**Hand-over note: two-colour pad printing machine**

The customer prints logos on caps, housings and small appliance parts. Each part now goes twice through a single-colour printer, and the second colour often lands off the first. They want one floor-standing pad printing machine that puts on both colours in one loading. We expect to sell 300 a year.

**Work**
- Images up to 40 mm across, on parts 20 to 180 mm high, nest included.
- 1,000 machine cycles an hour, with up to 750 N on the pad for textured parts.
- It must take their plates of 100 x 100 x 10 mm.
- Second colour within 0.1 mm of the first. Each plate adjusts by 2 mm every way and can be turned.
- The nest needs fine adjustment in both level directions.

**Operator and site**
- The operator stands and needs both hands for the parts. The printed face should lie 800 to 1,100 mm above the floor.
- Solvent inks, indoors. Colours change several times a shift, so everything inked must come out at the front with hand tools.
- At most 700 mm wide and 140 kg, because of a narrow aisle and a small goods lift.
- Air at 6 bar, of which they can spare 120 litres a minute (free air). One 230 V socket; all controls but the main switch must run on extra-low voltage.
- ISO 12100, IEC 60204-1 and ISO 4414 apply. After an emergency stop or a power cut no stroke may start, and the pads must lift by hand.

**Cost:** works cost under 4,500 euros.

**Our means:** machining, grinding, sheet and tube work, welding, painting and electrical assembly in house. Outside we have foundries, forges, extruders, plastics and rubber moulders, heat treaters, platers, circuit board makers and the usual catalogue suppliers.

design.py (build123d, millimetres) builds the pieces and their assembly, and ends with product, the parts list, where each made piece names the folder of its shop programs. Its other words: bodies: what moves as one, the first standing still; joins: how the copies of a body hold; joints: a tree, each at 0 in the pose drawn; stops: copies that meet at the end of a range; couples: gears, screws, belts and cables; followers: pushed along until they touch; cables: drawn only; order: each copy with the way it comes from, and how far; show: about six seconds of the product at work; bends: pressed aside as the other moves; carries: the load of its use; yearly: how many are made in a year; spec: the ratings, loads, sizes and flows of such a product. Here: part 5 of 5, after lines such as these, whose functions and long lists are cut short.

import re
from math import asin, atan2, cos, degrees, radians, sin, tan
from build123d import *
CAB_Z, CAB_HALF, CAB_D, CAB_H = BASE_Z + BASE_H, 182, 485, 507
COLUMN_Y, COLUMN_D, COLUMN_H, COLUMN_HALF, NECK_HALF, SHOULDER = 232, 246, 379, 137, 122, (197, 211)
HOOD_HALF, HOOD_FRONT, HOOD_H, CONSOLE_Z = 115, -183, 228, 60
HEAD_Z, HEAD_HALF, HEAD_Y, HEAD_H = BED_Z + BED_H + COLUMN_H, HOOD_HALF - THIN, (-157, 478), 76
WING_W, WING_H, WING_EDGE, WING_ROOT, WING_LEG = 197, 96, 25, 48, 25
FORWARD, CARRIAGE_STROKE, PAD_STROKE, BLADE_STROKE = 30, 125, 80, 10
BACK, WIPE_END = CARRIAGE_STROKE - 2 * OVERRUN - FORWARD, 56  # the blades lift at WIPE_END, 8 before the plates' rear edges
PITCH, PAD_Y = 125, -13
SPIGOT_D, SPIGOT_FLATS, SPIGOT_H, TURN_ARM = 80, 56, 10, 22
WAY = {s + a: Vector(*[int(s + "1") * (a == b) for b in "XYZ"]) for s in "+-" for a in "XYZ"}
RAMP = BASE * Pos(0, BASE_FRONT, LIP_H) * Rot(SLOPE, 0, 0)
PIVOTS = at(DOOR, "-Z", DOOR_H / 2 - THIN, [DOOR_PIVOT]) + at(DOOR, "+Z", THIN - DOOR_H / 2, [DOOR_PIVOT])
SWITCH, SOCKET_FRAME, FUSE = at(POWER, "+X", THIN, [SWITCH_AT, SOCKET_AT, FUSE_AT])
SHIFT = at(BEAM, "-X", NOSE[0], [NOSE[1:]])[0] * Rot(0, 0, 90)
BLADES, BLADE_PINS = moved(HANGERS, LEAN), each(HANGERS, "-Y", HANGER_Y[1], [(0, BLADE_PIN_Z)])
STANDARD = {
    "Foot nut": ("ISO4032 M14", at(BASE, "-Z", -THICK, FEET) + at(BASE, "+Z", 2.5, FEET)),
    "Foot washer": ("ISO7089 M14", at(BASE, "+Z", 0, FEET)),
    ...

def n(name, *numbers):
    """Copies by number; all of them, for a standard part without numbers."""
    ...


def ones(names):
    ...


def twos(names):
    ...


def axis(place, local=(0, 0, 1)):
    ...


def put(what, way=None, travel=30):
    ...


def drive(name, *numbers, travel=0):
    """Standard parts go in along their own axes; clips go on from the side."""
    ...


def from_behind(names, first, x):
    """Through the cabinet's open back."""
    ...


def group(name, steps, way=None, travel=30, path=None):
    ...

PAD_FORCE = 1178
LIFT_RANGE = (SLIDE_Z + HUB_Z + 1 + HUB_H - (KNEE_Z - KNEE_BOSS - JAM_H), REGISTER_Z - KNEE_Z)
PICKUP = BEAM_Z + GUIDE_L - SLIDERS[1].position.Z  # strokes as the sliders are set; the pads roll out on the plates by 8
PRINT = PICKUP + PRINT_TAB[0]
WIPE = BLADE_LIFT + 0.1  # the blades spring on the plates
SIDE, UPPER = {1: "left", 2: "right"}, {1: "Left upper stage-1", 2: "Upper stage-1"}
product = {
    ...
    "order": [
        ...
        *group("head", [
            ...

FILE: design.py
            *group("beam", [
                put("Beam"), put(twos("Guide rod") + ["Push rod-1"], "+Z"), *drive("Rod screw"), put(["Guide rail-1"] + twos("Rail block"), "-Z"), *drive("Rail screw"),
                *group("pad bar", [put("Pad bar"), put(["Rest button-1"], "-X", 40), put(["Rest button-2"], "+X"), *group("shuttle drive", [
                    put("Shuttle cylinder, Shuttle piston"), put(twos("Small elbow"), "-Y"), put(twos("Shuttle switch"), axis(SHIFT, (-1, 0, 0))), put("Cylinder lug", "-X", 50), put(["Lug nut-1"], "-X")], "+X")], "-Z", 40),
                *drive("Block screw"), *drive("Lug screw"), *drive("Lug nut", 2),
                *group("holders", [put(twos("Holder slide")), put(twos("Pad holder"), "-Y", 70), *drive("Holder set screw")], "-X", 200), *drive("Slide set screw"),
                put(["Beam end-1"], "-X"), put(["Beam end-2"], "+X"), *drive("Beam end screw"), put("Shuttle stop, Shuttle stop rod", "-X", 50), put(["Shuttle stop-2", "Shuttle stop rod-2"], "+X", 50),
                *drive("Shuttle stop nut"), put("Beam cover", "-Y"), *drive("Beam cover screw")], path=[(0, 0, -177), (0, -200, 0)]),
            put("Flag", "+Z"), *drive("Flag screw"),
            *group("blade drive", [
                put("Blade cylinder, Blade piston"), put(n("Small elbow", 3, 4), "+X"), put("Blade yoke", "-Z"), *drive("Yoke screw", travel=50),
                *group("blade bar", [put("Blade bar"), put(twos("Hanger"), "+Y"), *drive("Hanger screw")], "-Z", 40), put("Shoulder screw", "-Y", 40)], "-Z", 200),
            *drive("Blade cylinder screw"),
            *[s for i in (1, 2) for s in group(f"pad {i}", [put([f"Pad backing-{i}", f"Pad-{i}"]), put([f"Pad stem-{i}"], "+Z")], "-Z")], *drive("Stem set screw")], "+Z", 60),
        *drive("Head screw"),
        *group("hood", [
            put("Hood"), *drive("Hood nut"), put("Hood back", "+Y"), *group("console", [put("Console"), *drive("Face stud")], "-Y", 40),
            *group("controls", [put("Control panel"), *drive("Standoff"), put("Display, Keypad, Start key", "-Y"), put("Control board", "+Y"), *drive("Board screw")], path=[(0, 35, 0), (0, 0, -250)]), *drive("Face nut"),
            put("Cable duct", "-Z"), put(twos("Depth scale"), "+X"), *drive("Scale washer"), *drive("Scale screw"), *group("sensors", [put(twos("Sensor carrier")), put(twos("Depth sensor"), "-X"), *drive("Sensor screw")], path=[(-20, 0, 0), (0, 0, -200)]),
            put(twos("Pointer"), "+X"), put(twos("Depth knob"), "+X")], "+Z", 200),
        *[s for i, way in ((1, "+X"), (2, "-X")) for s in group(f"wing {i}", [
            put([f"Wing-{i}"]), *group(f"guard rod {i}", [put([f"Guard rod-{i}"]), put([f"Guard clip-{2 * i - 1}"], "-Y", 70), put([f"Guard clip-{2 * i}"], "+Y", 310), *drive("Clip set screw", 2 * i - 1, 2 * i)], "-Z", 60),
            *drive("Guard rod screw", i, i + 2), put([f"Guard-{i}"], "-Z", 50), *drive("Guard screw", *range(4 * i - 3, 4 * i + 1))], way)],
        put(twos("Tube clip"), "-Z"), put("Service cover", "-X"), *drive("Service screw"),
        *[{"put": [f"Skirt screw-{i + 1}"], "path": [40 * axis(c), (0, 0, HEAD_Z + 10 - c.position.Z), (0, 200 if c.position.Y > COLUMN_Y else -400, 0)]} for i, c in enumerate(STANDARD["Skirt screw"][1])],
        *drive("Stay screw"),
        *group("door", [put("Door"), *drive("Door nut"), put("Latch housing, Latch handle", "+X", 40), *drive("Latch nut")], "+X", 40),
        put(twos("Door spacer"), "+X"), *[from_behind([f"Door pivot-{i + 1}"], 20 * axis(c), -CAB_HALF) for i, c in enumerate(PIVOTS)],
        *[from_behind(ones(name), (-20, 0, 0), -100) for name in ("Latch cam", "Cam screw")], put("Back panel", "+Y"), *drive("Back screw"),
        put("Pedal base, Pedal", axis(RAMP)), put("Pedal plug", axis(FUSE)),
        # Trays and blades go into the finished machine, the way they come out for washing
        *[s for i in SIDE for s in group(f"tray {i}", [put([f"Ink tray-{i}"]), put([f"Printing plate-{i}"], "+Z"), *drive("Plate set screw", 2 * i - 1, 2 * i)], path=[(0, 0, SPIGOT_H + 1), (0, -300, 0)])],
        *drive("Tray set screw"),
        *[s for i, out in ((1, WAY["-X"]), (2, WAY["+X"])) for s in group(f"blade {i}", [
            put([f"Blade holder-{i}"]), *[put([f"{name}-{i}"], axis(BLADES[0], (0, -1, 0))) for name in ("Blade back", "Doctor blade", "Blade clamp")], *drive("Clamp screw", 2 * i - 1, 2 * i),
            *group(f"arm {i}", [put([f"Roller arm-{i}"]), put([f"Roller washer-{i}"], out, 100)], -out, 100), put([f"Ink roller-{i}"], out, 100), *drive("Arm nut", 2 * i - 1, 2 * i)], path=[(0, -11, 0), (0, 0, 7), 130 * out, (0, -250, 0)])],
        put(twos("Blade screw"), "-Y", 22),
    ],
    "show": [{"move": move, "seconds": seconds} for move, seconds in (
        ({"pedal": 2.7, "carriage": -FORWARD}, 0.4), ({"pedal": 0, "blades": WIPE}, 0.2), ({"carriage": WIPE_END}, 0.5), ({"blades": 0}, 0.1), ({"carriage": BACK}, 0.3),
        ({"beam": PICKUP}, 0.4), ({"beam": 0}, 0.4), ({"carriage": -FORWARD}, 0.8), ({"beam": PRINT}, 0.5), ({"beam": 0}, 0.5), ({"shuttle": PITCH}, 0.5), ({"beam": PRINT}, 0.5), ({"beam": 0}, 0.5), ({"shuttle": 0, "carriage": 0}, 0.5))],
    "carries": [{"on": ["Table-1"], "newtons": PAD_FORCE}],  # the pad's force, which the frame takes back through the head
    "spec": {"size": [2 * (HOOD_HALF + WING_W), None, HEAD_Z + HOOD_H], "grams": 130000, "volts": 230, "watts": 40,
             "work": [{"drive": "handwheel", "by": "hand", "out": "knee", "travel": LIFT_RANGE[1] - LIFT_RANGE[0], "newtons": 200},
                      {"drive": "beam", "by": "fluid", "out": "beam", "travel": PAD_STROKE, "newtons": 750, "rated": PAD_FORCE}]},
}
